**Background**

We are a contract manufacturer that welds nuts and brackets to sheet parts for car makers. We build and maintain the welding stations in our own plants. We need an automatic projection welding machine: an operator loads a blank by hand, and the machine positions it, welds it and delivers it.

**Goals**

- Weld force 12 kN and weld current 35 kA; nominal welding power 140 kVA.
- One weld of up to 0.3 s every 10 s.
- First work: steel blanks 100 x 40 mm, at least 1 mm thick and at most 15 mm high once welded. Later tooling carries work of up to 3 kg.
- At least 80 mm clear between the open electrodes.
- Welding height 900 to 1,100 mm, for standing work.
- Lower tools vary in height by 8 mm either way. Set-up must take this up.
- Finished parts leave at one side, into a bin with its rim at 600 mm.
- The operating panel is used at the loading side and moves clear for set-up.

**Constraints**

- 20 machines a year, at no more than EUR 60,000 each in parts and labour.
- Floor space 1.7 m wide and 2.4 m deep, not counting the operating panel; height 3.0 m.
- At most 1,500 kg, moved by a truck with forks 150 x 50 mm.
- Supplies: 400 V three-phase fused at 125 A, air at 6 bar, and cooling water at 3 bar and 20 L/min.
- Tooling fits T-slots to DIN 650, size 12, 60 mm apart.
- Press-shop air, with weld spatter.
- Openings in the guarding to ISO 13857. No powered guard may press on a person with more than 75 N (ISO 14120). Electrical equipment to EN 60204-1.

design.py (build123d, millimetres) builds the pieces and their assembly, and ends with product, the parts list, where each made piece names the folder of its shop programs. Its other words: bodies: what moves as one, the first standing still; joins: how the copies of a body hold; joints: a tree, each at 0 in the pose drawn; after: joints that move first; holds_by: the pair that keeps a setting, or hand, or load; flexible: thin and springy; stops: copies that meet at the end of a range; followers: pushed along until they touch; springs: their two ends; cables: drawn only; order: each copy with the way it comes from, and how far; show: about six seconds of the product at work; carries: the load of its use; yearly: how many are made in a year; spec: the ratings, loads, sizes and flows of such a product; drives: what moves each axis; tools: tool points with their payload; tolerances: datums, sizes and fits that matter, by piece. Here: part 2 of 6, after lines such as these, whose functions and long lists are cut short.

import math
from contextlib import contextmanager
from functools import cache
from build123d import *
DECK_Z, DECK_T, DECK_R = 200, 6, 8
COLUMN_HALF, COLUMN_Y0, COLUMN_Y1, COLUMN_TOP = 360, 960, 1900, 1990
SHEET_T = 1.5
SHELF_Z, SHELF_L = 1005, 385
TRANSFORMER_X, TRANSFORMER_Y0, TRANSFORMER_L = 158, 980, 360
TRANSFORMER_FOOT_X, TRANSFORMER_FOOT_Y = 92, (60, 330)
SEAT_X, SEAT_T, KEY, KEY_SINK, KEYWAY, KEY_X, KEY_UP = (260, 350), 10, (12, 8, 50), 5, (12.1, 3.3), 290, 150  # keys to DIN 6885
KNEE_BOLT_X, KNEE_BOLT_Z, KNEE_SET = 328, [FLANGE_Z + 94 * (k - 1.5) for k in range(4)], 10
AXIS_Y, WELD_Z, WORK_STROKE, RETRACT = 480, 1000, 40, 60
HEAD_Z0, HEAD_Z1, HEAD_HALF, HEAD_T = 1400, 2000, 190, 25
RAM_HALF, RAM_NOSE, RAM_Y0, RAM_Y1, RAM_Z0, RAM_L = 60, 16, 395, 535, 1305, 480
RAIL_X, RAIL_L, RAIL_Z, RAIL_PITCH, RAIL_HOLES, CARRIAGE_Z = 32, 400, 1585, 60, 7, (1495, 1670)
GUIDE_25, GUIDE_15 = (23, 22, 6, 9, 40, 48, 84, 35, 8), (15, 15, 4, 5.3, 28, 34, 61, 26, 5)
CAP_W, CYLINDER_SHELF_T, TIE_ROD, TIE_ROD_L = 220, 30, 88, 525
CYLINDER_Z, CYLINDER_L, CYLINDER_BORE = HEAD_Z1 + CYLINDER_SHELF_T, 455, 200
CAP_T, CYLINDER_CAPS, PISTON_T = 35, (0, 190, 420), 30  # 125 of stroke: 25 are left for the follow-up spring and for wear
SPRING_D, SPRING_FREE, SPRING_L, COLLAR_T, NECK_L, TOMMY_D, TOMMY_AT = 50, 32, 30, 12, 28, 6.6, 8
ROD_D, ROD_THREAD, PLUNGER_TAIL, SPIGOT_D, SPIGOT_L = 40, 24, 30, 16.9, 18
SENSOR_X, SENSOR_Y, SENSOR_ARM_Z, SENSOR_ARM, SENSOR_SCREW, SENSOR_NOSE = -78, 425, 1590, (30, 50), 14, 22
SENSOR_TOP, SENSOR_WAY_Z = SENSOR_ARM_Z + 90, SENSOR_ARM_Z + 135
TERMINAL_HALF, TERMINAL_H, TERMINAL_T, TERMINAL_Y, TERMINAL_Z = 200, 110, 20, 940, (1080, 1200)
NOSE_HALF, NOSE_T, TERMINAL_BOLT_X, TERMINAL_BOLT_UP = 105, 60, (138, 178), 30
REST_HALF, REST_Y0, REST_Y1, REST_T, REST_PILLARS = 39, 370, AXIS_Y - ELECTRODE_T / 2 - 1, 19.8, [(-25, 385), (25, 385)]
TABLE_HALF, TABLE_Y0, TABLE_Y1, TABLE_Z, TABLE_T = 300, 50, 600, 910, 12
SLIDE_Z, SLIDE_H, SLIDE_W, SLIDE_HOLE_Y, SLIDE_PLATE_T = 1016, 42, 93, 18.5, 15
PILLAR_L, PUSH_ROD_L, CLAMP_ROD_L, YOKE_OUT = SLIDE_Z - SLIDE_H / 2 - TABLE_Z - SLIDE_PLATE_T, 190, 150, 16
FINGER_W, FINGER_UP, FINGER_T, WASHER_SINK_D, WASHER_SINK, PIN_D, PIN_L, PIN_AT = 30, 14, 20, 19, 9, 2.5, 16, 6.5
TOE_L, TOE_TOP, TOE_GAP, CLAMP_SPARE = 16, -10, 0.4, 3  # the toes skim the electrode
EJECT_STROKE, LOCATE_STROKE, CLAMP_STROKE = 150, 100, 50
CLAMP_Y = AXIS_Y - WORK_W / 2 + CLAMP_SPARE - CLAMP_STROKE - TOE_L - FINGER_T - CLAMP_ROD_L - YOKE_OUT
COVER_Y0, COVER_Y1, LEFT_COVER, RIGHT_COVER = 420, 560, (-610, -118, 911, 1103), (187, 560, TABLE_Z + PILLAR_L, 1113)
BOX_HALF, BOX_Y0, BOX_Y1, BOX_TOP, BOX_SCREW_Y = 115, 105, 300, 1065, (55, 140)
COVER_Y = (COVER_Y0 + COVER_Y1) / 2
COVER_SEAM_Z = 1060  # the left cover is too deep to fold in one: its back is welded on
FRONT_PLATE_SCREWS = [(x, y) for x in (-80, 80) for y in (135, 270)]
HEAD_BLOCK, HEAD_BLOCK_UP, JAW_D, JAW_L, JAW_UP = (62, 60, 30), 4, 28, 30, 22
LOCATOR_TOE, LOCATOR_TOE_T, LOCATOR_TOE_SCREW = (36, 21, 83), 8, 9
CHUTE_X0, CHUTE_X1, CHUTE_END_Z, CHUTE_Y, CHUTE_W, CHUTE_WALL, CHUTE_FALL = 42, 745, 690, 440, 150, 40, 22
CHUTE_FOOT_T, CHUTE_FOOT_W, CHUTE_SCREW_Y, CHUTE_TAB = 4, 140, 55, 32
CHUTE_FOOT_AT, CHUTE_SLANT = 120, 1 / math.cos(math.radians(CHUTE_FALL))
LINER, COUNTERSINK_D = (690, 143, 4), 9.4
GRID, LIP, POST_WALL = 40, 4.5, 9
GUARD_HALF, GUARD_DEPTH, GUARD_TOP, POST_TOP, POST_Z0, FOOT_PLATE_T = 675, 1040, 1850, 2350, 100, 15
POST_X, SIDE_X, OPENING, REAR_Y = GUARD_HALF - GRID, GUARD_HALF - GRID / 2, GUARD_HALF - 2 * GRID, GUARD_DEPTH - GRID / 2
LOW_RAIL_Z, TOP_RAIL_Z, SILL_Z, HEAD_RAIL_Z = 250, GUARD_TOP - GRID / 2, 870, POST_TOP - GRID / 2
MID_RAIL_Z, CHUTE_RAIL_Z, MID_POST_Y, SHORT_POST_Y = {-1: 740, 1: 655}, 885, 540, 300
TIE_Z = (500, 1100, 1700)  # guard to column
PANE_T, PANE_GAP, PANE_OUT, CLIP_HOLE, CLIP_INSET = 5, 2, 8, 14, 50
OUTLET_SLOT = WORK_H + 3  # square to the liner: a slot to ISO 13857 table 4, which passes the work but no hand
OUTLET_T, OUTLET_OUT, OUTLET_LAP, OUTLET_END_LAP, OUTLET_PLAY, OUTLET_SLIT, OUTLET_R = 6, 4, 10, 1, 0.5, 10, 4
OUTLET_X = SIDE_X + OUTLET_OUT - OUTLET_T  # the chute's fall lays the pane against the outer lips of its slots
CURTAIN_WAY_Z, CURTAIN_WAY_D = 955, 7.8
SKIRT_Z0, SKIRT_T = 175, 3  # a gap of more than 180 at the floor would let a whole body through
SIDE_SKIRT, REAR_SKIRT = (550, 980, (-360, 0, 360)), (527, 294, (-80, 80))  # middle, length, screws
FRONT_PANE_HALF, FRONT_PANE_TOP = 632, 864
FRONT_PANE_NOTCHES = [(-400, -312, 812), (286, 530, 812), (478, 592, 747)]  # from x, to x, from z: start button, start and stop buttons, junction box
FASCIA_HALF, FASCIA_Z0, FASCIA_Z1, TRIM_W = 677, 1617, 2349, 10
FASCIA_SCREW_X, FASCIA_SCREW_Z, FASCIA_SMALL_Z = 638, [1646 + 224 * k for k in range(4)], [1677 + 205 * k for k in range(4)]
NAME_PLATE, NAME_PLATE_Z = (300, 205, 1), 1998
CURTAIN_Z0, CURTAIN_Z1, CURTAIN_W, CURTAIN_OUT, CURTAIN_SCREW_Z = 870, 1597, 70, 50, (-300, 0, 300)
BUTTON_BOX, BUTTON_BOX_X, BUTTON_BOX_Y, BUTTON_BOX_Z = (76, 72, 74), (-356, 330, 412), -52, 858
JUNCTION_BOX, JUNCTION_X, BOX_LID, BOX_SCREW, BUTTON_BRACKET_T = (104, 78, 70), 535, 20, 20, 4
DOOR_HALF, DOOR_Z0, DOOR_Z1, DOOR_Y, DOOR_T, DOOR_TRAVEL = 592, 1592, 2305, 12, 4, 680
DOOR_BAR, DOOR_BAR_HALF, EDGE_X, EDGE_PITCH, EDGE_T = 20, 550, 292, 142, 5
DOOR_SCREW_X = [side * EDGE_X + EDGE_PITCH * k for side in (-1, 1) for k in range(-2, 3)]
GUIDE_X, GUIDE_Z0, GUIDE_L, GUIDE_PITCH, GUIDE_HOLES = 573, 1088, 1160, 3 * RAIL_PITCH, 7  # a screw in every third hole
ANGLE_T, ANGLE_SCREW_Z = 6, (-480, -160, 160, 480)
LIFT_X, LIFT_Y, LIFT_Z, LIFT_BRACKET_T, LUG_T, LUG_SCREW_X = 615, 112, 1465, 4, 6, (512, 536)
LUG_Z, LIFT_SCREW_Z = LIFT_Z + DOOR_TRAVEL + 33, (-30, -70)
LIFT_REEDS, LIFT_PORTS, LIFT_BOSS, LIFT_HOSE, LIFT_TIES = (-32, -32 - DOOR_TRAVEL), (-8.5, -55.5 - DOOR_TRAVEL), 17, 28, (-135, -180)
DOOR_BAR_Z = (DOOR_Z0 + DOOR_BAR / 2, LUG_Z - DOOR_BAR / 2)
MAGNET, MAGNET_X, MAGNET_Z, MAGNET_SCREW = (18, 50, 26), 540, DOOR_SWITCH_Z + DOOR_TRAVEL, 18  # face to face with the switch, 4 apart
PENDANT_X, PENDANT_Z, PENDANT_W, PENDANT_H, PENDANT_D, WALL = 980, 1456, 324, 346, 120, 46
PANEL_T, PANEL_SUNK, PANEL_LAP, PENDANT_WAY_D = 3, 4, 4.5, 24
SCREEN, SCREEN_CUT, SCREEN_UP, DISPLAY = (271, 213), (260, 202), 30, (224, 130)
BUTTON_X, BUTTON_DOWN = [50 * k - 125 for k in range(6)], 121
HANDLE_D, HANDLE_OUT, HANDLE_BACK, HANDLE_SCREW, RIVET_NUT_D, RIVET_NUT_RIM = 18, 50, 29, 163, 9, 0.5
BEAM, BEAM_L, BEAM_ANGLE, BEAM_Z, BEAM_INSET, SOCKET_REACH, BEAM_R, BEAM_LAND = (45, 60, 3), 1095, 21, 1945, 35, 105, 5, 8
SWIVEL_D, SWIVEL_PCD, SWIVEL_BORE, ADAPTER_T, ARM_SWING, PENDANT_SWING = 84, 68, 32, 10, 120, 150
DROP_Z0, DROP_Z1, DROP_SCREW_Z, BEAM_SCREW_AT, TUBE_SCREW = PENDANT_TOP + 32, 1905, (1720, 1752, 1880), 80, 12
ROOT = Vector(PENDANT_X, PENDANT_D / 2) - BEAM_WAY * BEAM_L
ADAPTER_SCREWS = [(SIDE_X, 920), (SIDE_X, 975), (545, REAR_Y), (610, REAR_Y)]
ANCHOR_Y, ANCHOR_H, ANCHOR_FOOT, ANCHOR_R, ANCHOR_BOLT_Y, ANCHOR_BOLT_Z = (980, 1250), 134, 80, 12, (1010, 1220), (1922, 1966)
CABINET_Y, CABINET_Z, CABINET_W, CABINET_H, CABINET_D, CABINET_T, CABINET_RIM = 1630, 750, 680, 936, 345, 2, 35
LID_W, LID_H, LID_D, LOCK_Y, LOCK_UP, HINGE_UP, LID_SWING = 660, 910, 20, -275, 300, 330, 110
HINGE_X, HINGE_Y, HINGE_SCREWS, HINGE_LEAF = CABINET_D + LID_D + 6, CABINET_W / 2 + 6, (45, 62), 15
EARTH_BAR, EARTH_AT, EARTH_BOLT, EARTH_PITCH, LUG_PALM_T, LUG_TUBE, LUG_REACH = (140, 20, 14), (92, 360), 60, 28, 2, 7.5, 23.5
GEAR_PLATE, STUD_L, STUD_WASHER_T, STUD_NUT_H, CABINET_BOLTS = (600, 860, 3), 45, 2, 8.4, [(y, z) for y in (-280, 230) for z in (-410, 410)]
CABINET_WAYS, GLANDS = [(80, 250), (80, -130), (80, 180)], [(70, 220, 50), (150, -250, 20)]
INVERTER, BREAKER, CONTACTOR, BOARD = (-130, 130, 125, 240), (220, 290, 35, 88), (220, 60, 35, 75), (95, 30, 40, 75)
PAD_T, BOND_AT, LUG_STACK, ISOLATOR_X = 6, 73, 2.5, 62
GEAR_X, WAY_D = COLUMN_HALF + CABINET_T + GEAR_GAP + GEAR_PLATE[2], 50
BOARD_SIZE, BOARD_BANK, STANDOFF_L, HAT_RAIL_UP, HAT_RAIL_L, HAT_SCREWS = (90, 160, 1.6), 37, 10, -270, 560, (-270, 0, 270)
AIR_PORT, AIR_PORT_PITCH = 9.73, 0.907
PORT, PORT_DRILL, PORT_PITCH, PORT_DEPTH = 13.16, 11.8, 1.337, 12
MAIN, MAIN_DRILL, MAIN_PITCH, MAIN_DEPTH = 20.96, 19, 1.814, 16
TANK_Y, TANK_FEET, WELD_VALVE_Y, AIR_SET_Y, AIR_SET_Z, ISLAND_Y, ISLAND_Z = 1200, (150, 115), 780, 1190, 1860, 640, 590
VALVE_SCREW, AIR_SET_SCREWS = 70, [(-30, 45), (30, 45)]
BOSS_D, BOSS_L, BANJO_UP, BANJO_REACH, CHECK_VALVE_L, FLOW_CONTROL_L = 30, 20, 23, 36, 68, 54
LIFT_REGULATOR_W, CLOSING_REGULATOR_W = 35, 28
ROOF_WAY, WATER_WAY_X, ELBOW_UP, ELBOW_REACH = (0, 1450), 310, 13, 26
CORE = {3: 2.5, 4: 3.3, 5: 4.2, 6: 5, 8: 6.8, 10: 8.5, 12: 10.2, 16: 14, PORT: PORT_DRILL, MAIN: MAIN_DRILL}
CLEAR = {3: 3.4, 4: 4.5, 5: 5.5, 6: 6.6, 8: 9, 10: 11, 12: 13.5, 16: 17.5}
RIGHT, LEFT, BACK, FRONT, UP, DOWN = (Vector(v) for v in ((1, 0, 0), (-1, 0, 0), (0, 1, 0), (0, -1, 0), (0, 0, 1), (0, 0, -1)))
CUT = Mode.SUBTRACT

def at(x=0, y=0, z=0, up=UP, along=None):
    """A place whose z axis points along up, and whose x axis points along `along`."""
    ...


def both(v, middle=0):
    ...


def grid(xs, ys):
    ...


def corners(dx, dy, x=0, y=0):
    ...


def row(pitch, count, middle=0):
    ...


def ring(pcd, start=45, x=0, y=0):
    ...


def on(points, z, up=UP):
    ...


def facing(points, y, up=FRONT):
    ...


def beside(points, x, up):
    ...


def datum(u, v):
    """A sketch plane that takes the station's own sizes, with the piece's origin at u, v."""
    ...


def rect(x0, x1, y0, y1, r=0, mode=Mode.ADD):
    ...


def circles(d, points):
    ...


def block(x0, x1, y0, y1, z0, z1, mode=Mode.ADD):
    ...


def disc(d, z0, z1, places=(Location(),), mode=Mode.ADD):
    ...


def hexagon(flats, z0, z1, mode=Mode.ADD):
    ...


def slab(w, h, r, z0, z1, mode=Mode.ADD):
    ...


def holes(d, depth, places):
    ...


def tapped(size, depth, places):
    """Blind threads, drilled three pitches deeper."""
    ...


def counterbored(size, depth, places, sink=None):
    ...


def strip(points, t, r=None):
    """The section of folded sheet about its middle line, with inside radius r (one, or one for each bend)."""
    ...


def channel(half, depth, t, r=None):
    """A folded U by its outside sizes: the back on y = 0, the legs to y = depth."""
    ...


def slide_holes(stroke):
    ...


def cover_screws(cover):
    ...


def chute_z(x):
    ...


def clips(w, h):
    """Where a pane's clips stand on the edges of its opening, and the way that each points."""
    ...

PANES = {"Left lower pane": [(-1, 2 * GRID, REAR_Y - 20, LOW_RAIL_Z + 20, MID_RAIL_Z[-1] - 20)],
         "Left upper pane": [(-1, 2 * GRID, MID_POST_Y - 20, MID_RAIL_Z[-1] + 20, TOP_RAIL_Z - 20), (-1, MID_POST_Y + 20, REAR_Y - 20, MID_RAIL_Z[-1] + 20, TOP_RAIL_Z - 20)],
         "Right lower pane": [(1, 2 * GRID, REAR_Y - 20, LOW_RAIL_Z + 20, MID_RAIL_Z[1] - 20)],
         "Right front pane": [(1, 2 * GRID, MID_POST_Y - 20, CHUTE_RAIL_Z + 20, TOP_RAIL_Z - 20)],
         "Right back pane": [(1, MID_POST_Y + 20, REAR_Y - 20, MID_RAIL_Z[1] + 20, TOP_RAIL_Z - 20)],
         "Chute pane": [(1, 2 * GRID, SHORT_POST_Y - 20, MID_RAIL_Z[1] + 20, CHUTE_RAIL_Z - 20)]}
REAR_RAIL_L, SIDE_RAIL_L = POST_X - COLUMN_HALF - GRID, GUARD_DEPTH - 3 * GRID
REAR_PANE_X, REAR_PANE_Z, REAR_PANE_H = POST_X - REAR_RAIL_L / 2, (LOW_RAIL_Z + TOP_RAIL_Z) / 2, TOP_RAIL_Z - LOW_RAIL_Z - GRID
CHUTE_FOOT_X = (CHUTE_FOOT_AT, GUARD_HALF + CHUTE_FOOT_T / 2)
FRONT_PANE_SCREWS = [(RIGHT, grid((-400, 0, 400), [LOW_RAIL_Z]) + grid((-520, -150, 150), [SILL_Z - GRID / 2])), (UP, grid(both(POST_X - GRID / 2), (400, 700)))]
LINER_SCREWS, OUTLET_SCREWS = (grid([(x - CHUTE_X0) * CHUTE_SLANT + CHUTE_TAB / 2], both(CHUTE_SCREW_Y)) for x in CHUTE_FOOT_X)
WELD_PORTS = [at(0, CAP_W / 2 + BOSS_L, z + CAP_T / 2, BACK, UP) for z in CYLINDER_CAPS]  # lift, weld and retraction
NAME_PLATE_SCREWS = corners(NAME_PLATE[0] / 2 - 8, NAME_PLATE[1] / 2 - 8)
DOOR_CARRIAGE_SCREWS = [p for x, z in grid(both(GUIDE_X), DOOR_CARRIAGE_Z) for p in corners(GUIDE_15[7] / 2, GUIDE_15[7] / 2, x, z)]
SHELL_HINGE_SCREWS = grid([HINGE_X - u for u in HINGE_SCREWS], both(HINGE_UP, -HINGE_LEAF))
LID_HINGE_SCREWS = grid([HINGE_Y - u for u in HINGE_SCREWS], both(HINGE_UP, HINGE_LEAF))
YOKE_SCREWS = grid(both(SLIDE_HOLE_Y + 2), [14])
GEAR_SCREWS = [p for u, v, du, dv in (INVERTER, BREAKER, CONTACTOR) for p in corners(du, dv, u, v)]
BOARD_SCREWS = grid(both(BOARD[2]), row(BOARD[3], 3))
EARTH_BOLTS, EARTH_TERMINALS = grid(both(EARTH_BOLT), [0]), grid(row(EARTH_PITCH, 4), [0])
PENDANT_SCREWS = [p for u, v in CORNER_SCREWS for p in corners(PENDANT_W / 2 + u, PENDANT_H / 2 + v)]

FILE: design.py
def make_clamp_plate():
    with BuildPart() as piece:
        with BuildSketch(datum(0, BOX_Y0)):
            rect(*both(BOX_HALF - SHEET_T), BOX_Y0 + 4, BOX_Y1)
            circles(CLEAR[8], FRONT_PLATE_SCREWS)
            circles(8, [(v, CLAMP_Y + u) for u, v in slide_holes(CLAMP_STROKE)])
        extrude(amount=SLIDE_PLATE_T)
        for way in (LEFT, RIGHT):
            tapped(4, 8, beside(grid(BOX_SCREW_Y, [SLIDE_PLATE_T / 2]), way.X * (BOX_HALF - SHEET_T), way))
    return piece.part


def make_work_rest():
    with BuildPart() as piece:
        # Its top lies 0.2 under the electrode's, so that the work neither tips nor is welded on the rest
        block(*both(REST_HALF), REST_Y0 - AXIS_Y, REST_Y1 - AXIS_Y, 0, REST_T)
        seats = on([(x, y - AXIS_Y) for x, y in REST_PILLARS], REST_T)
        holes(CLEAR[6], REST_T, seats)
        holes(WASHER_SINK_D, WASHER_SINK, seats)
    return piece.part


def make_push_pad():
    with BuildPart() as piece:
        sole = WELD_Z + TOE_GAP - SLIDE_Z
        block(*both(FINGER_W / 2), sole, FINGER_UP, 0, FINGER_T)
        block(*both(FINGER_W / 2), sole, TOE_TOP, 0, FINGER_T + TOE_L)
        holes(CLEAR[6], FINGER_T, [at(z=FINGER_T)])
        holes(WASHER_SINK_D, WASHER_SINK, [at(z=FINGER_T)])
        holes(PIN_D, FINGER_T, [at(0, PIN_AT, FINGER_T)])
    return piece.part


def make_locator_head():
    with BuildPart() as piece:
        w, h, t = HEAD_BLOCK
        block(*both(w / 2), HEAD_BLOCK_UP, HEAD_BLOCK_UP + h, 0, t)
        counterbored(6, t, on(YOKE_SCREWS, t), 13)
        tapped(8, 14, [at(0, JAW_UP, t)])
        tapped(5, 9, facing(grid(both(LOCATOR_TOE_SCREW), [t / 2]), HEAD_BLOCK_UP))
    return piece.part


def make_locator_toe():
    with BuildPart() as piece:
        (w, h, reach), t = LOCATOR_TOE, HEAD_BLOCK[2]
        sole = HEAD_BLOCK_UP - h
        block(*both(w / 2), sole, HEAD_BLOCK_UP, 0, t)
        block(*both(w / 2), sole, sole + LOCATOR_TOE_T, 0, reach)  # reaches the blank's edge
        counterbored(5, h, facing(grid(both(LOCATOR_TOE_SCREW), [t / 2]), sole), 8)
    return piece.part


def slide_cover(cover, screw_z, back_from, back_to):
    with BuildPart() as piece:
        x0, x1, z0, z1 = cover
        y, top = COVER_Y1 - COVER_Y - SHEET_T / 2, -SHEET_T / 2
        line = [(y, back_from - z1)] if back_from < z1 else [(-y, z0 - z1), (-y, top), (y, top)]
        extrude(Plane.YZ.offset(SHEET_T) * strip(line + [(y, back_to - z1)], SHEET_T), x1 - x0 - 2 * SHEET_T, RIGHT)
        holes(5.5, COVER_Y1 - COVER_Y0, facing(grid(cover_screws(cover), [screw_z - z1]), COVER_Y0 - COVER_Y))
    return piece.part


def make_ejector_cover():
    return slide_cover(LEFT_COVER, TABLE_Z + SLIDE_PLATE_T / 2, LEFT_COVER[3], COVER_SEAM_Z)


def make_ejector_cover_back():
    return slide_cover(LEFT_COVER, TABLE_Z + SLIDE_PLATE_T / 2, COVER_SEAM_Z, LEFT_COVER[2])


def make_locator_cover():
    return slide_cover(RIGHT_COVER, TABLE_Z + PILLAR_L + SLIDE_PLATE_T / 2, RIGHT_COVER[3], RIGHT_COVER[2])


def cover_end(cover, opening=0):
    with BuildPart() as piece:
        with BuildSketch(datum(COVER_Y, cover[3])) as outline:
            rect(COVER_Y0, COVER_Y1, *cover[2:])
            fillet(outline.vertices().group_by(Axis.Y)[-1], 2 * SHEET_T)
            if opening:
                rect(*both(opening / 2, AXIS_Y), cover[2] - 10, cover[3] - 22, 4, CUT)
        extrude(amount=SHEET_T)
    return piece.part


def make_ejector_cover_end():
    return cover_end(LEFT_COVER)


def make_ejector_cover_mouth():
    return cover_end(LEFT_COVER, 60)


def make_locator_cover_end():
    return cover_end(RIGHT_COVER)


def make_locator_cover_mouth():
    return cover_end(RIGHT_COVER, 100)


def make_clamp_cover():
    with BuildPart() as piece:
        extrude(Plane.XZ.offset(-SHEET_T) * channel(BOX_HALF, TABLE_Z + 1 - BOX_TOP, SHEET_T), BOX_Y1 - BOX_Y0 - SHEET_T, BACK)
        holes(5.5, 2 * BOX_HALF, beside(grid(BOX_SCREW_Y, [TABLE_Z + SLIDE_PLATE_T / 2 - BOX_TOP]), BOX_HALF, RIGHT))
    return piece.part


def make_clamp_cover_end():
    with BuildPart() as piece:
        with BuildSketch() as outline:
            rect(*both(BOX_HALF), TABLE_Z + 1 - BOX_TOP, 0)
            fillet(outline.vertices().group_by(Axis.Y)[-1], 2 * SHEET_T)
        extrude(amount=SHEET_T)
    return piece.part


def make_chute():
    with BuildPart() as piece:
        extrude(Plane.YZ * channel(CHUTE_W / 2, CHUTE_WALL, SHEET_T), round((CHUTE_X1 - CHUTE_X0) * CHUTE_SLANT), RIGHT)
        holes(5.5, SHEET_T, on(LINER_SCREWS + OUTLET_SCREWS, SHEET_T))
    return piece.part


def make_chute_liner():
    with BuildPart() as piece:
        # Dry steel slides on it at this fall; its screws are sunk, and it ends just above the outlet's
        length, w, t = LINER
        block(0, length, *both(w / 2), 0, t)
        with Locations(*on(LINER_SCREWS, t)):
            CounterSinkHole(CLEAR[4] / 2, COUNTERSINK_D / 2, counter_sink_angle=90)
    return piece.part


def chute_prop(height, *root):
    with BuildPart() as piece:
        t, seat = CHUTE_FOOT_T, Pos(0, 0, height) * Rot(0, CHUTE_FALL, 0)
        tip = (seat * Pos(CHUTE_TAB, 0, -t / 2)).position
        knee = height - t / 2 / math.cos(math.radians(CHUTE_FALL))
        extrude(Plane.XZ * strip([*root, (0, knee), (tip.X, tip.Z)], t), CHUTE_FOOT_W / 2, both=True)
        holes(4, t, [seat * Pos(CHUTE_TAB / 2, y) for y in both(CHUTE_SCREW_Y)])
    return piece.part


def make_chute_foot():
    with BuildPart() as piece:
        t = CHUTE_FOOT_T
        add(chute_prop(chute_z(CHUTE_FOOT_X[0]) - TABLE_Z, (-32, t / 2), (0, t / 2)))
        holes(7.5, t, on(grid([-GRID / 2], both(CHUTE_SCREW_Y)), t))
    return piece.part


def make_chute_stay():
    with BuildPart() as piece:
        add(chute_prop(chute_z(CHUTE_FOOT_X[1]) - MID_RAIL_Z[1], (0, -GRID / 2)))
        with BuildSketch(Plane.YZ):
            with Locations(*grid(both(CHUTE_SCREW_Y), [0])):
                SlotCenterToCenter(2 * KNEE_SET, 7.5, rotation=90)  # the chute rises and falls with the knee
        extrude(amount=CHUTE_FOOT_T, both=True, mode=CUT)
    return piece.part


# ---------------------------------------------------------------- Guard

@cache
def slotted_section(cols, rows):
    """Profile of cols x rows cells of 40, with a slot 8 in each outer face and an M8 core in each cell."""
    w, h = cols * GRID / 2, rows * GRID / 2
    half = [(4.1, 0), (4.1, LIP), (10, LIP), (10, 7.3), (5, 12.3)]
    with BuildSketch() as section:
        RectangleRounded(2 * w, 2 * h, 3)
        for turn, count, out in ((0, cols, h), (90, rows, w), (180, cols, h), (270, rows, w)):
            with Locations(*[Rot(0, 0, turn) * Pos(u, -out) for u in row(GRID, count)]):
                Polygon(*half, *[(-u, v) for u, v in half[::-1]], align=None, mode=CUT)
        circles(CORE[8], grid(row(GRID, cols), row(GRID, rows)))
        with Locations(*corners(w - 5, h - 5)):
            Rectangle(5, 5, mode=CUT)
        if rows == 2:
            end = [(w - 13.3, -12.3), (w - POST_WALL, -8), (w - POST_WALL, 8), (w - 13.3, 12.3)]
            for turn in (0, 90)[:cols]:
                Polygon(*end, *[(-u, -v) for u, v in end], align=None, rotation=turn, mode=CUT)
    return section.sketch


def rail(length, keyholes=(), rows=1):
    with BuildPart() as piece:
        # The cores are tapped at both ends; a key reaches the screws of other rails through the keyholes
        extrude(slotted_section(1, rows), length, UP)
        cores = grid([0], row(GRID, rows))
        holes(8, 20, on(cores, length) + on(cores, 0, DOWN))
        if keyholes:
            holes(7, GRID, facing(grid([0], keyholes), -GRID / 2))
    return piece.part


def make_front_rail():
    return rail(2 * OPENING)


def make_sill():
    return rail(2 * OPENING, rows=2)


def make_low_side_rail():
    return rail(SIDE_RAIL_L)


def make_side_rail():
    return rail(SIDE_RAIL_L, [MID_POST_Y - 2 * GRID])


def make_right_mid_rail():
    return rail(SIDE_RAIL_L, [MID_POST_Y - 2 * GRID, SHORT_POST_Y - 2 * GRID])


def make_chute_rail():
    return rail(MID_POST_Y - 2.5 * GRID, [SHORT_POST_Y - 2 * GRID])


def make_rear_rail():
    return rail(REAR_RAIL_L)


def make_left_mid_post():
    return rail(TOP_RAIL_Z - MID_RAIL_Z[-1] - GRID)


def make_right_mid_post():
    return rail(TOP_RAIL_Z - MID_RAIL_Z[1] - GRID, [CHUTE_RAIL_Z - MID_RAIL_Z[1] - GRID / 2])


def make_short_post():
    return rail(CHUTE_RAIL_Z - MID_RAIL_Z[1] - GRID)


def front_post(side):
    with BuildPart() as piece:
        extrude(slotted_section(2, 2), POST_TOP - POST_Z0, UP)
        holes(8, 20, on(corners(GRID / 2, GRID / 2), 0, DOWN))
        with Locations((0, 0, -POST_Z0)):
            holes(7, 2 * GRID, beside(grid([-GRID / 2], [LOW_RAIL_Z, *both(GRID / 2, SILL_Z), HEAD_RAIL_Z]), GRID, RIGHT))
            holes(7, 2 * GRID, facing(grid([side * GRID / 2], [LOW_RAIL_Z, MID_RAIL_Z[side], TOP_RAIL_Z] + [CHUTE_RAIL_Z] * (side > 0)), -GRID))
            holes(CURTAIN_WAY_D, 2 * GRID, [at(-side * GRID / 2, -GRID, CURTAIN_WAY_Z, FRONT)])
            holes(6, POST_WALL, facing(grid([side * (FASCIA_SCREW_X - POST_X)], FASCIA_SCREW_Z), -GRID))
    return piece.part


def make_left_front_post():
    return front_post(-1)


def make_right_front_post():
    return front_post(1)


def rear_post(side_rails):
    with BuildPart() as piece:
        extrude(slotted_section(1, 1), TOP_RAIL_Z - LOW_RAIL_Z + GRID, UP)
        with Locations((0, 0, GRID / 2 - LOW_RAIL_Z)):
            holes(7, GRID, beside(grid([0], [LOW_RAIL_Z, TOP_RAIL_Z]), GRID / 2, RIGHT))
            if side_rails:
                holes(7, GRID, facing(grid([0], side_rails), -GRID / 2))
    return piece.part


def make_left_rear_post():
    return rear_post([LOW_RAIL_Z, MID_RAIL_Z[-1], TOP_RAIL_Z])


def make_right_rear_post():
    return rear_post([LOW_RAIL_Z, MID_RAIL_Z[1], TOP_RAIL_Z])


def make_inner_post():
    with BuildPart() as piece:
        add(rear_post([]))
        holes(CLEAR[8], GRID, beside(grid([0], [z + GRID / 2 - LOW_RAIL_Z for z in TIE_Z]), GRID / 2, RIGHT))
    return piece.part


def make_foot_plate():
    with BuildPart() as piece:
        slab(2 * GRID, 2 * GRID, 3, 0, FOOT_PLATE_T)
        holes(16, FOOT_PLATE_T, [at(z=FOOT_PLATE_T)])
        counterbored(8, FOOT_PLATE_T, on(corners(GRID / 2, GRID / 2), FOOT_PLATE_T))
    return piece.part


def pane(w, h):
    with BuildPart() as piece:
        with BuildSketch():
            RectangleRounded(w - 2 * PANE_GAP, h - 2 * PANE_GAP, 5)
            circles(7, [(u + du * CLIP_HOLE, v + dv * CLIP_HOLE) for u, v, (du, dv) in clips(w, h)])
        extrude(amount=PANE_T)
    return piece.part


def side_pane(name):
    _, y0, y1, z0, z1 = PANES[name][0]
    return pane(y1 - y0, z1 - z0)


def make_left_lower_pane():
    return side_pane("Left lower pane")


def make_left_upper_pane():
    return side_pane("Left upper pane")


def make_right_lower_pane():
    return side_pane("Right lower pane")


def make_right_front_pane():
    return side_pane("Right front pane")


def make_right_back_pane():
    return side_pane("Right back pane")


def make_chute_pane():
    return side_pane("Chute pane")


def make_outlet_pane():
    with BuildPart() as piece:
        # It closes the guard round the chute and is captive in the posts' slots; the chute runs through it and carries it up and down with the knee
        half, floor = CHUTE_W / 2 + OUTLET_R, chute_z(OUTLET_X + OUTLET_T) - OUTLET_PLAY
        tongue, walls = (chute_z(OUTLET_X) + h * CHUTE_SLANT for h in (SHEET_T + LINER[2] + OUTLET_SLOT, CHUTE_WALL))
        with BuildSketch(datum(CHUTE_Y, MID_RAIL_Z[1])) as outline:
            u, v = GRID / 2 - OUTLET_LAP, GRID / 2 - OUTLET_END_LAP
            rect(SHORT_POST_Y + u, MID_POST_Y - u, MID_RAIL_Z[1] + v, CHUTE_RAIL_Z - v)
            rect(*both(half, CHUTE_Y), floor, walls, mode=CUT)
            rect(*both(half - OUTLET_SLIT, CHUTE_Y), tongue, walls)
            fillet(outline.vertices(), OUTLET_R)
        extrude(amount=OUTLET_T)
    return piece.part


def make_rear_pane():
    return pane(REAR_RAIL_L, REAR_PANE_H)


def make_front_pane():
    with BuildPart() as piece:
        # It closes the front below the sill; under the sill its notches leave slots 18 high for the buttons' cables
        with BuildSketch(datum(0, SKIRT_Z0)):
            rect(*both(FRONT_PANE_HALF), SKIRT_Z0, FRONT_PANE_TOP, 5)
            for x0, x1, z in FRONT_PANE_NOTCHES:
                rect(x0, x1, z, FRONT_PANE_TOP + 10, 5, CUT)
            circles(7.5, [p for _, spots in FRONT_PANE_SCREWS for p in spots])
        extrude(amount=PANE_T)
    return piece.part


def skirt(length, screws):
    with BuildPart() as piece:
        with BuildSketch(datum(0, LOW_RAIL_Z)):
            rect(*both(length / 2), SKIRT_Z0, LOW_RAIL_Z + 14, 2)
            circles(7.5, grid(screws, [LOW_RAIL_Z]))
        extrude(amount=SKIRT_T)
    return piece.part


def make_side_skirt():
    return skirt(*SIDE_SKIRT[1:])


def make_rear_skirt():
    return skirt(*REAR_SKIRT[1:])


def make_fascia():
    with BuildPart() as piece:
        with BuildSketch(datum(0, FASCIA_Z0)):
            rect(*both(FASCIA_HALF), FASCIA_Z0, FASCIA_Z1)
            circles(7.5, grid(both(FASCIA_SCREW_X), FASCIA_SCREW_Z))
            circles(5.5, grid(both(SIDE_X), FASCIA_SMALL_Z))
            circles(CLEAR[3], [(x, NAME_PLATE_Z + z) for x, z in NAME_PLATE_SCREWS])
        extrude(amount=SHEET_T)
    return piece.part


def trim_section():
    with BuildSketch() as section:
        rect(-TRIM_W + SHEET_T, SHEET_T, SHEET_T, 2 * SHEET_T)
        rect(0, SHEET_T, 0, SHEET_T)
    return section.sketch


def trim(length):
    with BuildPart() as piece:
        extrude(Plane.YZ * trim_section(), length / 2 + SHEET_T, both=True)
        for side in (-1, 1):
            split(bisect_by=Plane((side * length / 2, 0, 0), z_dir=(-side, 1, 0)))
    return piece.part


def make_long_trim():
    return trim(2 * FASCIA_HALF)


def make_short_trim():
    return trim(FASCIA_Z1 - FASCIA_Z0)


def make_name_plate():
    with BuildPart() as piece:
        with BuildSketch():
            RectangleRounded(*NAME_PLATE[:2], 4)
            circles(CLEAR[3], NAME_PLATE_SCREWS)
        extrude(amount=NAME_PLATE[2])
    return piece.part


def make_curtain_cover():
    with BuildPart() as piece:
        t = SHEET_T
        line = [(t / 2, 2 * GRID - 5), (t / 2, -CURTAIN_OUT), (t - CURTAIN_W, -CURTAIN_OUT), (t - CURTAIN_W, 16 - CURTAIN_OUT)]
        extrude(strip(line, t), (CURTAIN_Z1 - CURTAIN_Z0) / 2, both=True)
        holes(7.5, t, beside(grid([1.5 * GRID], CURTAIN_SCREW_Z), t, RIGHT))
    return piece.part


def make_button_bracket():
    with BuildPart() as piece:
        t, top = BUTTON_BRACKET_T, SILL_Z + GRID / 2 - BUTTON_BOX_Z
        extrude(Plane.YZ * strip([(-t / 2, top + 14), (-t / 2, -t / 2), (BUTTON_BOX_Y - 25, -t / 2)], t), 35, both=True)
        holes(CLEAR[6], t, facing(grid(both(BOX_SCREW), [top]), -t))
        holes(4, t, on(grid(both(BOX_SCREW), [BUTTON_BOX_Y]), 0))
        holes(CLEAR[12], t, [at(0, BUTTON_BOX_Y)])
    return piece.part


# ---------------------------------------------------------------- Door

def make_guide_angle():
    with BuildPart() as piece:
        with BuildSketch():
            rect(0, GRID, 0, ANGLE_T)
            rect(0, ANGLE_T, 0, GRID)
        extrude(amount=GUIDE_L / 2, both=True)
        holes(4, ANGLE_T, facing(grid([OPENING - GUIDE_X], row(GUIDE_PITCH, GUIDE_HOLES)), 0))
        holes(CLEAR[6], ANGLE_T, beside(grid([GRID / 2], ANGLE_SCREW_Z), 0, LEFT))
    return piece.part


def make_door_skin():
    with BuildPart() as piece:
        with BuildSketch(datum(0, DOOR_Z0)):
            rect(*both(DOOR_HALF), DOOR_Z0, DOOR_Z1, 3)
            circles(5.5, DOOR_CARRIAGE_SCREWS + grid(DOOR_SCREW_X[1:-1], DOOR_BAR_Z))
            circles(4, grid(both(DOOR_SCREW_X[-1]), DOOR_BAR_Z[:1]) + grid([MAGNET_X], both(MAGNET_SCREW, MAGNET_Z)))
        extrude(amount=DOOR_T)
    return piece.part


def make_door_bar():
    with BuildPart() as piece:
        Box(2 * DOOR_BAR_HALF, DOOR_BAR, DOOR_BAR)
        tapped(4, 10, facing(grid(DOOR_SCREW_X[1:-1], [0]), -DOOR_BAR / 2))
        holes(6, DOOR_BAR, on([(s * x, 0) for s in (-1, 1) for x in LUG_SCREW_X], DOOR_BAR / 2))
    return piece.part


def make_door_edge():
    with BuildPart() as piece:
        block(*both(EDGE_X - 0.5), *both(DOOR_BAR / 2), 0, EDGE_T)
        holes(5.5, EDGE_T, on(grid(row(EDGE_PITCH, 5), [0]), EDGE_T))
    return piece.part


def make_door_lug():
    with BuildPart() as piece:
        with BuildSketch(datum(LIFT_X, LIFT_Y)) as outline:
            x0, x1 = LUG_SCREW_X[0] - 12, LUG_SCREW_X[1] + 12
            Polygon((x0, DOOR_Y + 1), (x1, DOOR_Y + 1), (x1, 57), (585, LIFT_Y - 18), (LIFT_X + 15, LIFT_Y - 18), (LIFT_X + 15, LIFT_Y + 18), (565, LIFT_Y + 18), (x0, 65), align=None)
            fillet(outline.vertices(), 4)
            circles(CLEAR[6], grid(LUG_SCREW_X, [DOOR_Y + DOOR_BAR / 2]))
            circles(11.5, [(LIFT_X, LIFT_Y)])
        extrude(amount=LUG_T)
    return piece.part


def make_lift_bracket():
    with BuildPart() as piece:
        t = LIFT_BRACKET_T
        extrude(Plane.YZ * strip([(t / 2, -85), (t / 2, t / 2), (LIFT_Y - 2 * GRID + 22, t / 2)], t), 19, both=True)
        holes(22.5, t, [at(0, LIFT_Y - 2 * GRID, t)])
        holes(CLEAR[6], t, facing(grid([0], LIFT_SCREW_Z), t, BACK))
    return piece.part


# ---------------------------------------------------------------- Pendant

@cache
def wall_section():
    """The pendant's wall: x outward, y to the back, with a groove for the front panel."""
    groove = PANEL_SUNK + PANEL_T + 0.3
    with BuildSketch() as section:
        Polygon((0, 0), (WALL - 14, 0), (WALL, 14), (WALL, PENDANT_D - 14), (WALL - 14, PENDANT_D), (0, PENDANT_D), align=None)
        rect(0, 5, PANEL_SUNK, groove, mode=CUT)
        Polygon((8, 3), (WALL - 15, 3), (WALL - 3, 15), (WALL - 3, PENDANT_D - 15), (WALL - 15, PENDANT_D - 3), (3, PENDANT_D - 3), (3, groove + 3), (8, groove + 3), align=None, mode=CUT)
    return section.sketch


def pendant_wall(length):
    with BuildPart() as piece:
        extrude(wall_section(), length / 2, both=True)
        holes(CLEAR[4], 3, facing(grid([14], both(length / 2 - 10)), PENDANT_D, BACK))
    return piece.part


def make_pendant_floor():
    return pendant_wall(PENDANT_W)


def make_pendant_roof():
    with BuildPart() as piece:
        add(pendant_wall(PENDANT_W))
        screws = ring(SWIVEL_PCD, x=PENDANT_D / 2)
        holes(PENDANT_WAY_D, WALL, [at(WALL, PENDANT_D / 2, 0, RIGHT)])
        holes(CLEAR[6], 3, beside(screws, WALL, RIGHT))
        holes(14, 3, beside(screws, 0, LEFT))
    return piece.part


def make_pendant_side():
    with BuildPart() as piece:
        add(pendant_wall(PENDANT_H))
        holes(RIVET_NUT_D, 3, beside(grid([HANDLE_BACK], both(HANDLE_SCREW)), WALL, RIGHT))
    return piece.part


def make_pendant_panel():
    with BuildPart() as piece:
        with BuildSketch():
            Rectangle(PENDANT_W + 2 * PANEL_LAP, PENDANT_H - 1)
            Rectangle(PENDANT_W - 1, PENDANT_H + 2 * PANEL_LAP)
            rect(*both(SCREEN_CUT[0] / 2), *both(SCREEN_CUT[1] / 2, SCREEN_UP), mode=CUT)
            circles(22.5, grid(BUTTON_X, [-BUTTON_DOWN]))  # IEC 60947-5-1
        extrude(amount=PANEL_T)
    return piece.part

def make_pendant_back():
    with BuildPart() as piece:
        with BuildSketch():
            RectangleRounded(PENDANT_W + 56, PENDANT_H + 56, 14)
            circles(5.5, PENDANT_SCREWS)
        extrude(amount=2)
    return piece.part


def make_handle_bar():
    with BuildPart() as piece:
        Cylinder(HANDLE_D / 2, 2 * (HANDLE_SCREW - 10))
    return piece.part


def arm_section():
    """The support arm's profile, with one wall thickened for the clamping screws"""
    w, h, t = BEAM
    with BuildSketch() as section:
        RectangleRounded(h, w, BEAM_R)
        rect(t - h / 2, h / 2 - BEAM_LAND, *both(w / 2 - t), BEAM_R - t, CUT)
    return section.sketch


def make_arm_beam():
    with BuildPart() as piece:
        extrude(arm_section(), BEAM_L - 2 * BEAM_INSET, UP)
        holes(5, BEAM_LAND, beside(grid(both(TUBE_SCREW), [BEAM_SCREW_AT - BEAM_INSET, BEAM_L - BEAM_SCREW_AT - BEAM_INSET]), BEAM[1] / 2, RIGHT))
    return piece.part


def make_drop_tube():
    with BuildPart() as piece:
        extrude(arm_section(), DROP_Z1 - DROP_Z0, UP)
        holes(5, BEAM_LAND, beside(grid(both(TUBE_SCREW), [z - DROP_Z0 for z in DROP_SCREW_Z]), BEAM[1] / 2, RIGHT))
    return piece.part


def make_swivel_plate():
    with BuildPart() as piece:
        # It lies on the guard's corner, and its flange takes the arm's moment to the column
        (y0, y1), x, t = ANCHOR_Y, COLUMN_HALF + ANCHOR_FOOT, ADAPTER_T
        with BuildSketch(datum(ROOT.X, ROOT.Y)) as outline:
            Polygon((POST_X, 900), (GUARD_HALF, 900), (GUARD_HALF, GUARD_DEPTH), (630, 1135), (x, y1), (x, y0), align=None)
            fillet(outline.vertices().sort_by(Axis.X)[2:], 8)
            circles(CLEAR[6], ADAPTER_SCREWS + ring(SWIVEL_PCD, BEAM_ANGLE - 45, ROOT.X, ROOT.Y))
            circles(SWIVEL_BORE, [(ROOT.X, ROOT.Y)])
        extrude(amount=t)
        wall = COLUMN_HALF + t / 2 - ROOT.X
        extrude(Plane.XZ.offset(ROOT.Y - y0) * strip([(x - ROOT.X, t / 2), (wall, t / 2), (wall, ANCHOR_H)], t, ANCHOR_R), y1 - y0, BACK)
        with Locations((-ROOT.X, -ROOT.Y, -GUARD_TOP)):
            holes(13, t, beside(grid(ANCHOR_BOLT_Y, ANCHOR_BOLT_Z), COLUMN_HALF + t, RIGHT))
    return piece.part


# ---------------------------------------------------------------- Cabinet

def make_cabinet_shell():
    with BuildPart() as piece:
        t = CABINET_T
        x, y, rim = CABINET_D - t / 2, (CABINET_W - t) / 2, CABINET_W / 2 - CABINET_RIM
        extrude(strip([(x, -rim), (x, -y), (t / 2, -y), (t / 2, y), (x, y), (x, rim)], t), CABINET_H / 2, both=True)
        holes(11, t, beside(CABINET_BOLTS, t, RIGHT))
        holes(22.5, t, [at(ISOLATOR_X, CABINET_W / 2, BREAKER[1], BACK)])
        holes(WAY_D, t, beside(CABINET_WAYS, t, RIGHT))
        holes(CLEAR[5], t, facing(SHELL_HINGE_SCREWS, CABINET_W / 2, BACK))
    return piece.part


def cabinet_end(glands):
    with BuildPart() as piece:
        t, x = CABINET_T, CABINET_D - CABINET_T / 2
        block(0, CABINET_D - 2.5 * t, *both(CABINET_W / 2), 0, t)
        extrude(Plane.XZ * strip([(0, t / 2), (x, t / 2), (x, -CABINET_RIM)], t), CABINET_W / 2 - CABINET_RIM - 0.5, both=True)
        for u, v, d in glands:
            holes(d + 0.5, t, [at(u, v, t)])
    return piece.part


def make_cabinet_floor():
    return cabinet_end([])


def make_cabinet_roof():
    return cabinet_end(GLANDS)


def make_cabinet_door():
    with BuildPart() as piece:
        t = CABINET_T
        extrude(Plane.XZ * channel(LID_W / 2, 2 - LID_D, t), LID_H / 2 - 2.5 * t, both=True)
        extrude(Plane.YZ * channel(LID_H / 2, 2 - LID_D, t), LID_W / 2 - 2.5 * t, both=True)
        holes(22.5, t, on(grid([LOCK_Y], both(LOCK_UP)), 0))
        holes(CLEAR[5], t, on(LID_HINGE_SCREWS, 0))
    return piece.part


def make_hinge_pad():
    with BuildPart() as piece:
        with BuildSketch():
            rect(-HINGE_SCREWS[1] - 20, -HINGE_SCREWS[0] + 8, -25, 25, 2)
            circles(5, grid([-u for u in (*HINGE_SCREWS, BOND_AT)], [0]))
        extrude(amount=PAD_T)
    return piece.part


def make_gear_plate():
    with BuildPart() as piece:
        with BuildSketch():
            RectangleRounded(*GEAR_PLATE[:2], 5)
            circles(11, CABINET_BOLTS)
            circles(WAY_D, CABINET_WAYS)
            circles(RIVET_NUT_D, GEAR_SCREWS + grid(HAT_SCREWS, [HAT_RAIL_UP]))
            circles(CLEAR[6], [(EARTH_AT[0] + u, EARTH_AT[1] + v) for u, v in EARTH_BOLTS])
            circles(3, [(BOARD[0] + u, BOARD[1] + v) for u, v in BOARD_SCREWS])
        extrude(amount=GEAR_PLATE[2])
    return piece.part


def make_earth_bar():
    with BuildPart() as piece:
        length, w, t = EARTH_BAR
        block(*both(length / 2), *both(w / 2), 0, t)
        holes(CLEAR[6], t, on(EARTH_BOLTS, t))
        holes(8, t, on(EARTH_TERMINALS, t))  # one conductor to each screw, EN 60204-1
    return piece.part


def make_valve_board():
    with BuildPart() as piece:
        with BuildSketch():
            Rectangle(*BOARD_SIZE[:2])
            circles(3.2, BOARD_SCREWS)
        extrude(amount=BOARD_SIZE[2])
    return piece.part


# ---------------------------------------------------------------- Standard parts

def make_cap_screw(size, length):
    with BuildPart() as piece:
        disc({3: 5.5, 4: 7, 5: 8.5, 6: 10, 8: 13, 10: 16, 12: 18, 16: 24}[size], 0, size)
        disc(size, -length, 0)
        hexagon(0.8 * size, 0.45 * size, size, CUT)
    return piece.part


def make_button_screw(size, length):
    with BuildPart() as piece:
        r, h = {3: 5.7, 4: 7.6, 5: 9.5, 6: 10.5, 8: 14}[size] / 2, 0.55 * size
        with BuildSketch(Plane.XZ):
            with BuildLine():
                Polyline((0.4 * r, h), (0, h), (0, -length), (size / 2, -length), (size / 2, 0), (r, 0), (r, 0.15 * h))
                RadiusArc((r, 0.15 * h), (0.4 * r, h), -1.2 * r)
            make_face()
        revolve()
        hexagon(0.58 * size, 0.4 * h, h, CUT)
    return piece.part


def make_countersunk_screw():
    with BuildPart() as piece:
        Cone(2, 4.5, 2.5, align=(Align.CENTER, Align.CENTER, Align.MAX))
        disc(4, -10, 0)
        hexagon(2.5, -1.5, 0, CUT)
    return piece.part


def make_parallel_key():
    with BuildPart() as piece:
        w, h, length = KEY
        with BuildSketch():
            SlotOverall(length, w)
        extrude(amount=h)
        chamfer(piece.edges().filter_by(Plane.XY), 0.5)
    return piece.part


def make_spring_pin():
    with BuildPart() as piece:
        disc(PIN_D, -PIN_L, 0)
        chamfer(piece.edges().filter_by(GeomType.CIRCLE), 0.25)
        disc(PIN_D - 1, -PIN_L, 0, mode=CUT)
        block(-0.15, 0.15, -PIN_D, 0, -PIN_L, 0, CUT)
    return piece.part


def make_cable_lug():
    with BuildPart() as piece:
        barrel = [at(z=LUG_TUBE / 2, up=RIGHT)]
        disc(13, 0, LUG_PALM_T)
        block(0, 12.5, -5, 5, 0, LUG_PALM_T)
        disc(LUG_TUBE - 0.1, 11, LUG_REACH, barrel)
        disc(5.5, 12.5, LUG_REACH, barrel, CUT)
        disc(8.4, 0, LUG_PALM_T, mode=CUT)
    return piece.part


def make_cable_tie():
    with BuildPart() as piece:
        with BuildSketch() as bundle:
            Circle(26.5 / 2)
            with Locations((0, LIFT_HOSE)):
                Circle(3)
            lean = math.asin((26.5 / 2 - 3) / LIFT_HOSE)
            flank = [(r * math.cos(lean), y + r * math.sin(lean)) for r, y in ((26.5 / 2, 0), (3, LIFT_HOSE))]
            Polygon(*flank, *[(-x, y) for x, y in flank[::-1]], align=None)
            inside = bundle.sketch
            offset(amount=1.2)
            add(inside, mode=CUT)
        extrude(amount=4.8)
    return piece.part


def make_pin(d, z0, z1):
    with BuildPart() as piece:
        disc(d, z0, z1)
        chamfer(piece.edges().filter_by(GeomType.CIRCLE), 0.6)
    return piece.part


def make_nut(size, flats, height):
    with BuildPart() as piece:
        hexagon(flats, 0, height)
        disc(size, 0, height, mode=CUT)
    return piece.part


def make_lock_nut(size, flats, height, overall):
    with BuildPart() as piece:
        hexagon(flats, 0, height)
        disc(flats - 1, height, overall)
        disc(size, 0, overall, mode=CUT)
    return piece.part


def make_ring(bore, d, height):
    with BuildPart() as piece:
        disc(d, 0, height)
        disc(bore, 0, height, mode=CUT)
    return piece.part


def make_hammer_nut(size):
    with BuildPart() as piece:
        disc(19, -5, 0)
        chamfer(piece.edges().group_by(Axis.Z)[0], 2.5)
        block(-3.9, 3.9, -10, 10, -5, 0, Mode.INTERSECT)
        disc(7.7, 0, 2.2)
        disc(size, -5, 2.2, mode=CUT)
    return piece.part


def make_standoff():
    with BuildPart() as piece:
        hexagon(5.5, 0, STANDOFF_L)
        disc(3, -6, 0)
        holes(3, 7, [at(z=STANDOFF_L)])
    return piece.part


def make_rivet_nut():
    with BuildPart() as piece:
        disc(RIVET_NUT_D, -14, 0)
        disc(RIVET_NUT_D + 1.5, 0, RIVET_NUT_RIM)
        disc(6, -14, RIVET_NUT_RIM, mode=CUT)
    return piece.part


def make_t_nut():
    with BuildPart() as piece:
        block(-9, 9, -9, 9, -7, 0)  # DIN 508
        block(-5.85, 5.85, -9, 9, 0, 7)
        disc(10, -7, 7, mode=CUT)
    return piece.part


def levelling_foot(d, height, top):
    with BuildPart() as piece:
        disc(d, 0, height)
        chamfer(piece.edges().group_by(Axis.Z)[-1], height / 2)
        hexagon(20, height, height + 10)
        disc(16, height, top)
    return piece.part


def make_machine_mount():
    return levelling_foot(120, 42, DECK_Z)


def make_guard_foot():
    return levelling_foot(68, 18, POST_Z0 + 25)


def make_grommet(hole, wall):
    with BuildPart() as piece:
        disc(hole + 5, 0, 2)
        disc(hole + 1.6, -wall - 2, -wall)
        disc(hole, -wall, 0)
        disc(hole - 6, -wall - 2, 2, mode=CUT)
    return piece.part


def make_gland(size):
    with BuildPart() as piece:
        disc(size, -10, 0)
        hexagon(size + 5, 0, 6)
        disc(size + 2, 6, size + 4)
        fillet(piece.edges().group_by(Axis.Z)[-1], 3)
        disc(0.7 * size - 2, -10, size + 4, mode=CUT)
    return piece.part


def make_hose_elbow():
    with BuildPart() as piece:
        disc(PORT, -8, 0)
        hexagon(17, 0, 4)
        disc(16, 4, 22)
        disc(15, 0, ELBOW_REACH, [at(z=ELBOW_UP, up=RIGHT)])
        disc(8, -8, 17, mode=CUT)
        disc(10.2, 0, ELBOW_REACH, [at(z=ELBOW_UP, up=RIGHT)], CUT)
    return piece.part


def make_port_plug():
    with BuildPart() as piece:
        disc(MAIN, -12, 0)
        hexagon(26, 0, 8)
    return piece.part


def inline_valve(head):
    with BuildPart() as piece:
        disc(MAIN, -12, 0)
        hexagon(27, 0, 70)
        disc(19, 70, 90)
        block(-head, -9, -14, 14, 20, 52)
        disc(14, -12, 90, mode=CUT)
    return piece.part


def make_water_valve():
    return inline_valve(55)


def make_flow_switch():
    return inline_valve(35)


def make_pane_clip():
    with BuildPart() as piece:
        block(-9, PANE_OUT, -11, 11, 0, 24)
        fillet(piece.edges().filter_by(Axis.X).group_by(Axis.Z)[-1], 6)
        disc(7.6, -LIP, 0)
        block(-8, 8, -3.9, 3.9, -LIP - 2.7, -LIP)  # the hammer foot, which a quarter turn wedges under the slot's lips
        holes(5, 17, [at(PANE_OUT, 0, CLIP_HOLE, RIGHT)])
    return piece.part


# ---------------------------------------------------------------- Bought drives and guides

def guide_rail(guide, length, places=(), play=0):
    with BuildPart() as piece:
        w, h, size, sink = guide[:4]
        block(*both(length / 2), *both(w / 2 + play), 0, h + play)
        for side in (-1, 1):
            block(*both(length / 2), side * (w / 2 - 2 + play), side * w, 0.5 * h + play, 0.75 * h - play, CUT)
        if places:
            counterbored(size, h, on(grid(places, [0]), h), sink)
    return piece.part


def carriage(guide):
    with BuildPart() as piece:
        _, _, size, _, h, w, length, pitch, deep = guide
        block(*both(0.35 * length), *both(w / 2), 5, h)
        block(*both(length / 2), *both(w / 2 - 1), 5, h - 2)
        add(guide_rail(guide, length, play=0.05), mode=CUT)
        holes(size, deep, on(corners(pitch / 2, pitch / 2), h))
    return piece.part


def make_ram_rail():
    return guide_rail(GUIDE_25, RAIL_L, row(RAIL_PITCH, RAIL_HOLES))


def make_ram_carriage():
    return carriage(GUIDE_25)


def make_door_rail():
    return guide_rail(GUIDE_15, GUIDE_L, row(RAIL_PITCH, 3 * GUIDE_HOLES - 2))


def make_door_carriage():
    return carriage(GUIDE_15)


def make_weld_cylinder():
    with BuildPart() as piece:
        disc(CYLINDER_BORE + 12, 0, CYLINDER_L)
        disc(49.9, -8, 0)
        for z in CYLINDER_CAPS:
            slab(CAP_W, CAP_W, 10, z, z + CAP_T)
        disc(BOSS_D, -BOSS_L, 0, WELD_PORTS)
        holes(MAIN, MAIN_DEPTH, WELD_PORTS[:2])
        disc(CYLINDER_BORE, CAP_T, CYLINDER_CAPS[1], mode=CUT)
        disc(CYLINDER_BORE, CYLINDER_CAPS[1] + CAP_T, CYLINDER_CAPS[2], mode=CUT)  # the chamber of the retraction stroke
        disc(40.1, -8, CAP_T, mode=CUT)
        holes(17, CYLINDER_L, on(corners(TIE_ROD, TIE_ROD), CYLINDER_L))
    return piece.part


def make_weld_piston():
    with BuildPart() as piece:
        end, top = RAM_Z0 + RAM_L + SPRING_L + COLLAR_T + NECK_L - CYLINDER_Z, CYLINDER_CAPS[1] - RETRACT
        disc(ROD_D, end, top)
        disc(CYLINDER_BORE - 0.2, top - PISTON_T, top)
        holes(24, 34, [at(z=end, up=DOWN)])
    return piece.part


def banjo(length):
    """A valve body in a G1/2 port, with a push-in outlet for 12 hose."""
    with BuildPart() as piece:
        disc(MAIN, -12, 0)
        hexagon(27, 0, 8)
        disc(26, 8, length)
        disc(21, 0, BANJO_REACH, [at(z=BANJO_UP, up=RIGHT)])
    return piece.part


def make_weld_check_valve():
    with BuildPart() as piece:
        # It holds the ram whenever the supply is off, and its needle sets the speed of descent
        add(banjo(CHECK_VALVE_L - 12))
        disc(10, CHECK_VALVE_L - 12, CHECK_VALVE_L)  # pilot port
        disc(12, 0, BANJO_REACH, [at(z=BANJO_UP, up=BACK)])  # needle
    return piece.part


def make_weld_flow_control():
    with BuildPart() as piece:
        add(banjo(FLOW_CONTROL_L - 16))
        disc(8, FLOW_CONTROL_L - 16, FLOW_CONTROL_L)  # the needle sets the speed of rise
        disc(14, FLOW_CONTROL_L - 8, FLOW_CONTROL_L)
    return piece.part


def make_door_cylinder():
    with BuildPart() as piece:
        length, (upper, lower) = DOOR_TRAVEL + 64, LIFT_PORTS
        disc(26.5, -length, 0)
        for z in LIFT_PORTS:
            disc(30, *both(8.5, z))
        disc(12, 0, 34, [at(0, 0, upper, BACK)])  # flow control
        disc(4, 34, 38, [at(0, 0, upper, BACK)])
        disc(11, 38, 44, [at(0, 0, upper, BACK)])
        disc(14, 0, LIFT_BOSS, [at(0, 0, lower, BACK)])
        for z in LIFT_REEDS:
            block(-5, 5, -19, -12, *both(11, z))
        disc(22, -length - 22, 22)
        disc(25, 17 - length, -17, mode=CUT)
        disc(10.1, -17, 22, mode=CUT)
        holes(AIR_PORT, 9, [at(0, LIFT_BOSS, lower, BACK)])
    return piece.part


def make_door_check_valve():
    with BuildPart() as piece:
        disc(AIR_PORT, -7, 0)
        hexagon(14, 0, 4)
        disc(14, 4, 30)
        disc(9, 30, 38)  # pilot port
        disc(11, 0, 18, [at(z=LIFT_HOSE - LIFT_BOSS, up=RIGHT)])
    return piece.part


def make_door_piston():
    with BuildPart() as piece:
        disc(24.8, -47, -17)
        disc(10, -17, DOOR_TRAVEL + 50)
    return piece.part


def guided_cylinder(stroke):
    with BuildPart() as piece:
        length, h = stroke + 38, SLIDE_H / 2
        block(-length, 0, *both(SLIDE_W / 2), -h, h)
        for x in (-20, 18 - length):
            block(x - 11, x + 11, -3, 3, h, h + 3)  # reed switches
            disc(12, h, h + 14, [at(x, 36)])  # flow controls
        disc(25, 12, stroke + 28, [at(up=LEFT)], CUT)
        holes(12.1, 12, [at(up=RIGHT)])
        holes(16.1, length, beside(grid(both(32), [0]), 0, RIGHT))
        holes(CLEAR[6], SLIDE_H, on(slide_holes(stroke), h))
    return piece.part


def guided_piston(stroke):
    with BuildPart() as piece:
        block(6, YOKE_OUT, *both(SLIDE_W / 2 - 1), -19, 19)
        disc(12, -stroke - 12, 6, [at(up=RIGHT)])
        disc(24.8, -stroke - 28, -stroke - 12, [at(up=RIGHT)])
        disc(16, -stroke - 36, 6, beside(grid(both(32), [0]), 0, RIGHT))
        disc(18, 0.5, 6, [at(up=RIGHT)])
        holes(10, 15, [at(YOKE_OUT, up=RIGHT)])
        holes(6, 10, beside(YOKE_SCREWS, YOKE_OUT, RIGHT))
    return piece.part


def make_sensor_body():
    with BuildPart() as piece:
        disc(20, HEAD_Z0 - SENSOR_ARM_Z, SENSOR_TOP - SENSOR_ARM_Z)
        holes(6.2, 230, [at(z=HEAD_Z0 - SENSOR_ARM_Z, up=DOWN)])
    return piece.part


def make_sensor_sheath():
    with BuildPart() as piece:
        disc(12, -15, 10)
        disc(34, 10, 165)
        disc(20.4, 20, 165, mode=CUT)
        disc(6, 20, 230)
    return piece.part


def valve_block(count, pitch, height):
    with BuildPart() as piece:
        block(-80, 80, -35, 35, 0, 8)
        block(-60, 60, -35, 35, 8, 30)
        for x in row(pitch, count):
            block(*both(pitch / 2 - 2, x), -35, 35, 30, height)
            block(*both(11, x), 35, 80, 32, height + 10)
        holes(CLEAR[6], 8, on(grid(both(VALVE_SCREW), [0]), 8))
    return piece.part


def make_weld_valves():
    return valve_block(2, 50, 75)


def make_dump_valve():
    return valve_block(2, 60, 75)


def make_fixture_valves():
    with BuildPart() as piece:
        add(valve_block(3, 30, 58))
        for x, w in zip(both(30), (LIFT_REGULATOR_W, CLOSING_REGULATOR_W)):  # the door's two regulators, on a supply port of their own
            block(*both(w / 2, x), -35 - w, -35, 2, 2 + w)
            disc(22, w, w + 22, [at(x, -35, 2 + w / 2, FRONT)])
            disc(24, w, w + 10, [at(x, -35 - w / 2, 2)])
    return piece.part


def make_door_valve():
    with BuildPart() as piece:
        block(-30, 30, -11, 11, 0, 35)
        block(-65, 65, -10, 10, 4, 32)
        for x in both(50):
            block(*both(12, x), -10, 10, 32, 55)
        holes(CLEAR[6], 35, on(grid(both(BOX_SCREW), [0]), 35))
    return piece.part


def make_air_reservoir():
    with BuildPart() as piece:
        disc(200, -250, 250, [at(z=120, up=RIGHT)])
        fillet(piece.edges().filter_by(GeomType.CIRCLE), 60)
        for x in both(TANK_FEET[0]):
            block(*both(20, x), *both(TANK_FEET[1] + 15), 0, 5)
            block(*both(3, x), -70, 70, 5, 60)
        disc(22, -265, 265, [at(z=120, up=RIGHT)])
        disc(14, 0, 150, [at(z=32, up=BACK)])  # drain cock
        disc(20, 215, 255, [at(100)])  # safety valve
        disc(194, -190, 190, [at(z=120, up=RIGHT)], CUT)
        holes(CLEAR[8], 5, on(corners(*TANK_FEET), 5))
    return piece.part


def make_air_set():
    with BuildPart() as piece:
        block(-45, 45, -20, 58, 0, 4)
        block(-70, 70, -25, 25, 4, 70)
        disc(52, 25, 140, [at(-25, 0, 38, FRONT)])  # filter bowl
        disc(40, 25, 80, [at(0, 0, 48, BACK)])  # regulator knob
        disc(42, 70, 90, [at(-25)])  # gauge
        disc(30, 70, 88, [at(42)])  # shut-off
        holes(CLEAR[6], 4, on(AIR_SET_SCREWS, 4))
    return piece.part


def make_weld_regulator():
    with BuildPart() as piece:
        block(-45, 45, -20, 58, 0, 4)
        block(-40, 40, -25, 25, 4, 70)
        disc(44, 25, 90, [at(0, 0, 38, FRONT)])  # knob
        disc(50, 70, 92)  # gauge
        holes(CLEAR[6], 4, on(AIR_SET_SCREWS, 4))
    return piece.part


# ---------------------------------------------------------------- Bought electrics

def make_transformer():
    with BuildPart() as piece:
        block(*both(TRANSFORMER_FOOT_X + 12), 0, TRANSFORMER_L, 0, 10)
        block(-78, 78, 0, TRANSFORMER_L, 10, 258)
        block(-50, 50, TRANSFORMER_L, TRANSFORMER_L + 40, 130, 230)  # primary terminal box
        disc(16, 0, 25, facing(grid(both(40), [60]), TRANSFORMER_L, BACK))  # water
        for z in TERMINAL_Z:
            block(-42, 42, TERMINAL_Y - TRANSFORMER_Y0, 0, *both(50, z - SHELF_Z))
            holes(10, 24, facing(grid([x - TRANSFORMER_X for x in TERMINAL_BOLT_X], both(TERMINAL_BOLT_UP, z - SHELF_Z)), TERMINAL_Y - TRANSFORMER_Y0))
        holes(10.5, 10, on(grid(both(TRANSFORMER_FOOT_X), TRANSFORMER_FOOT_Y), 10))
    return piece.part
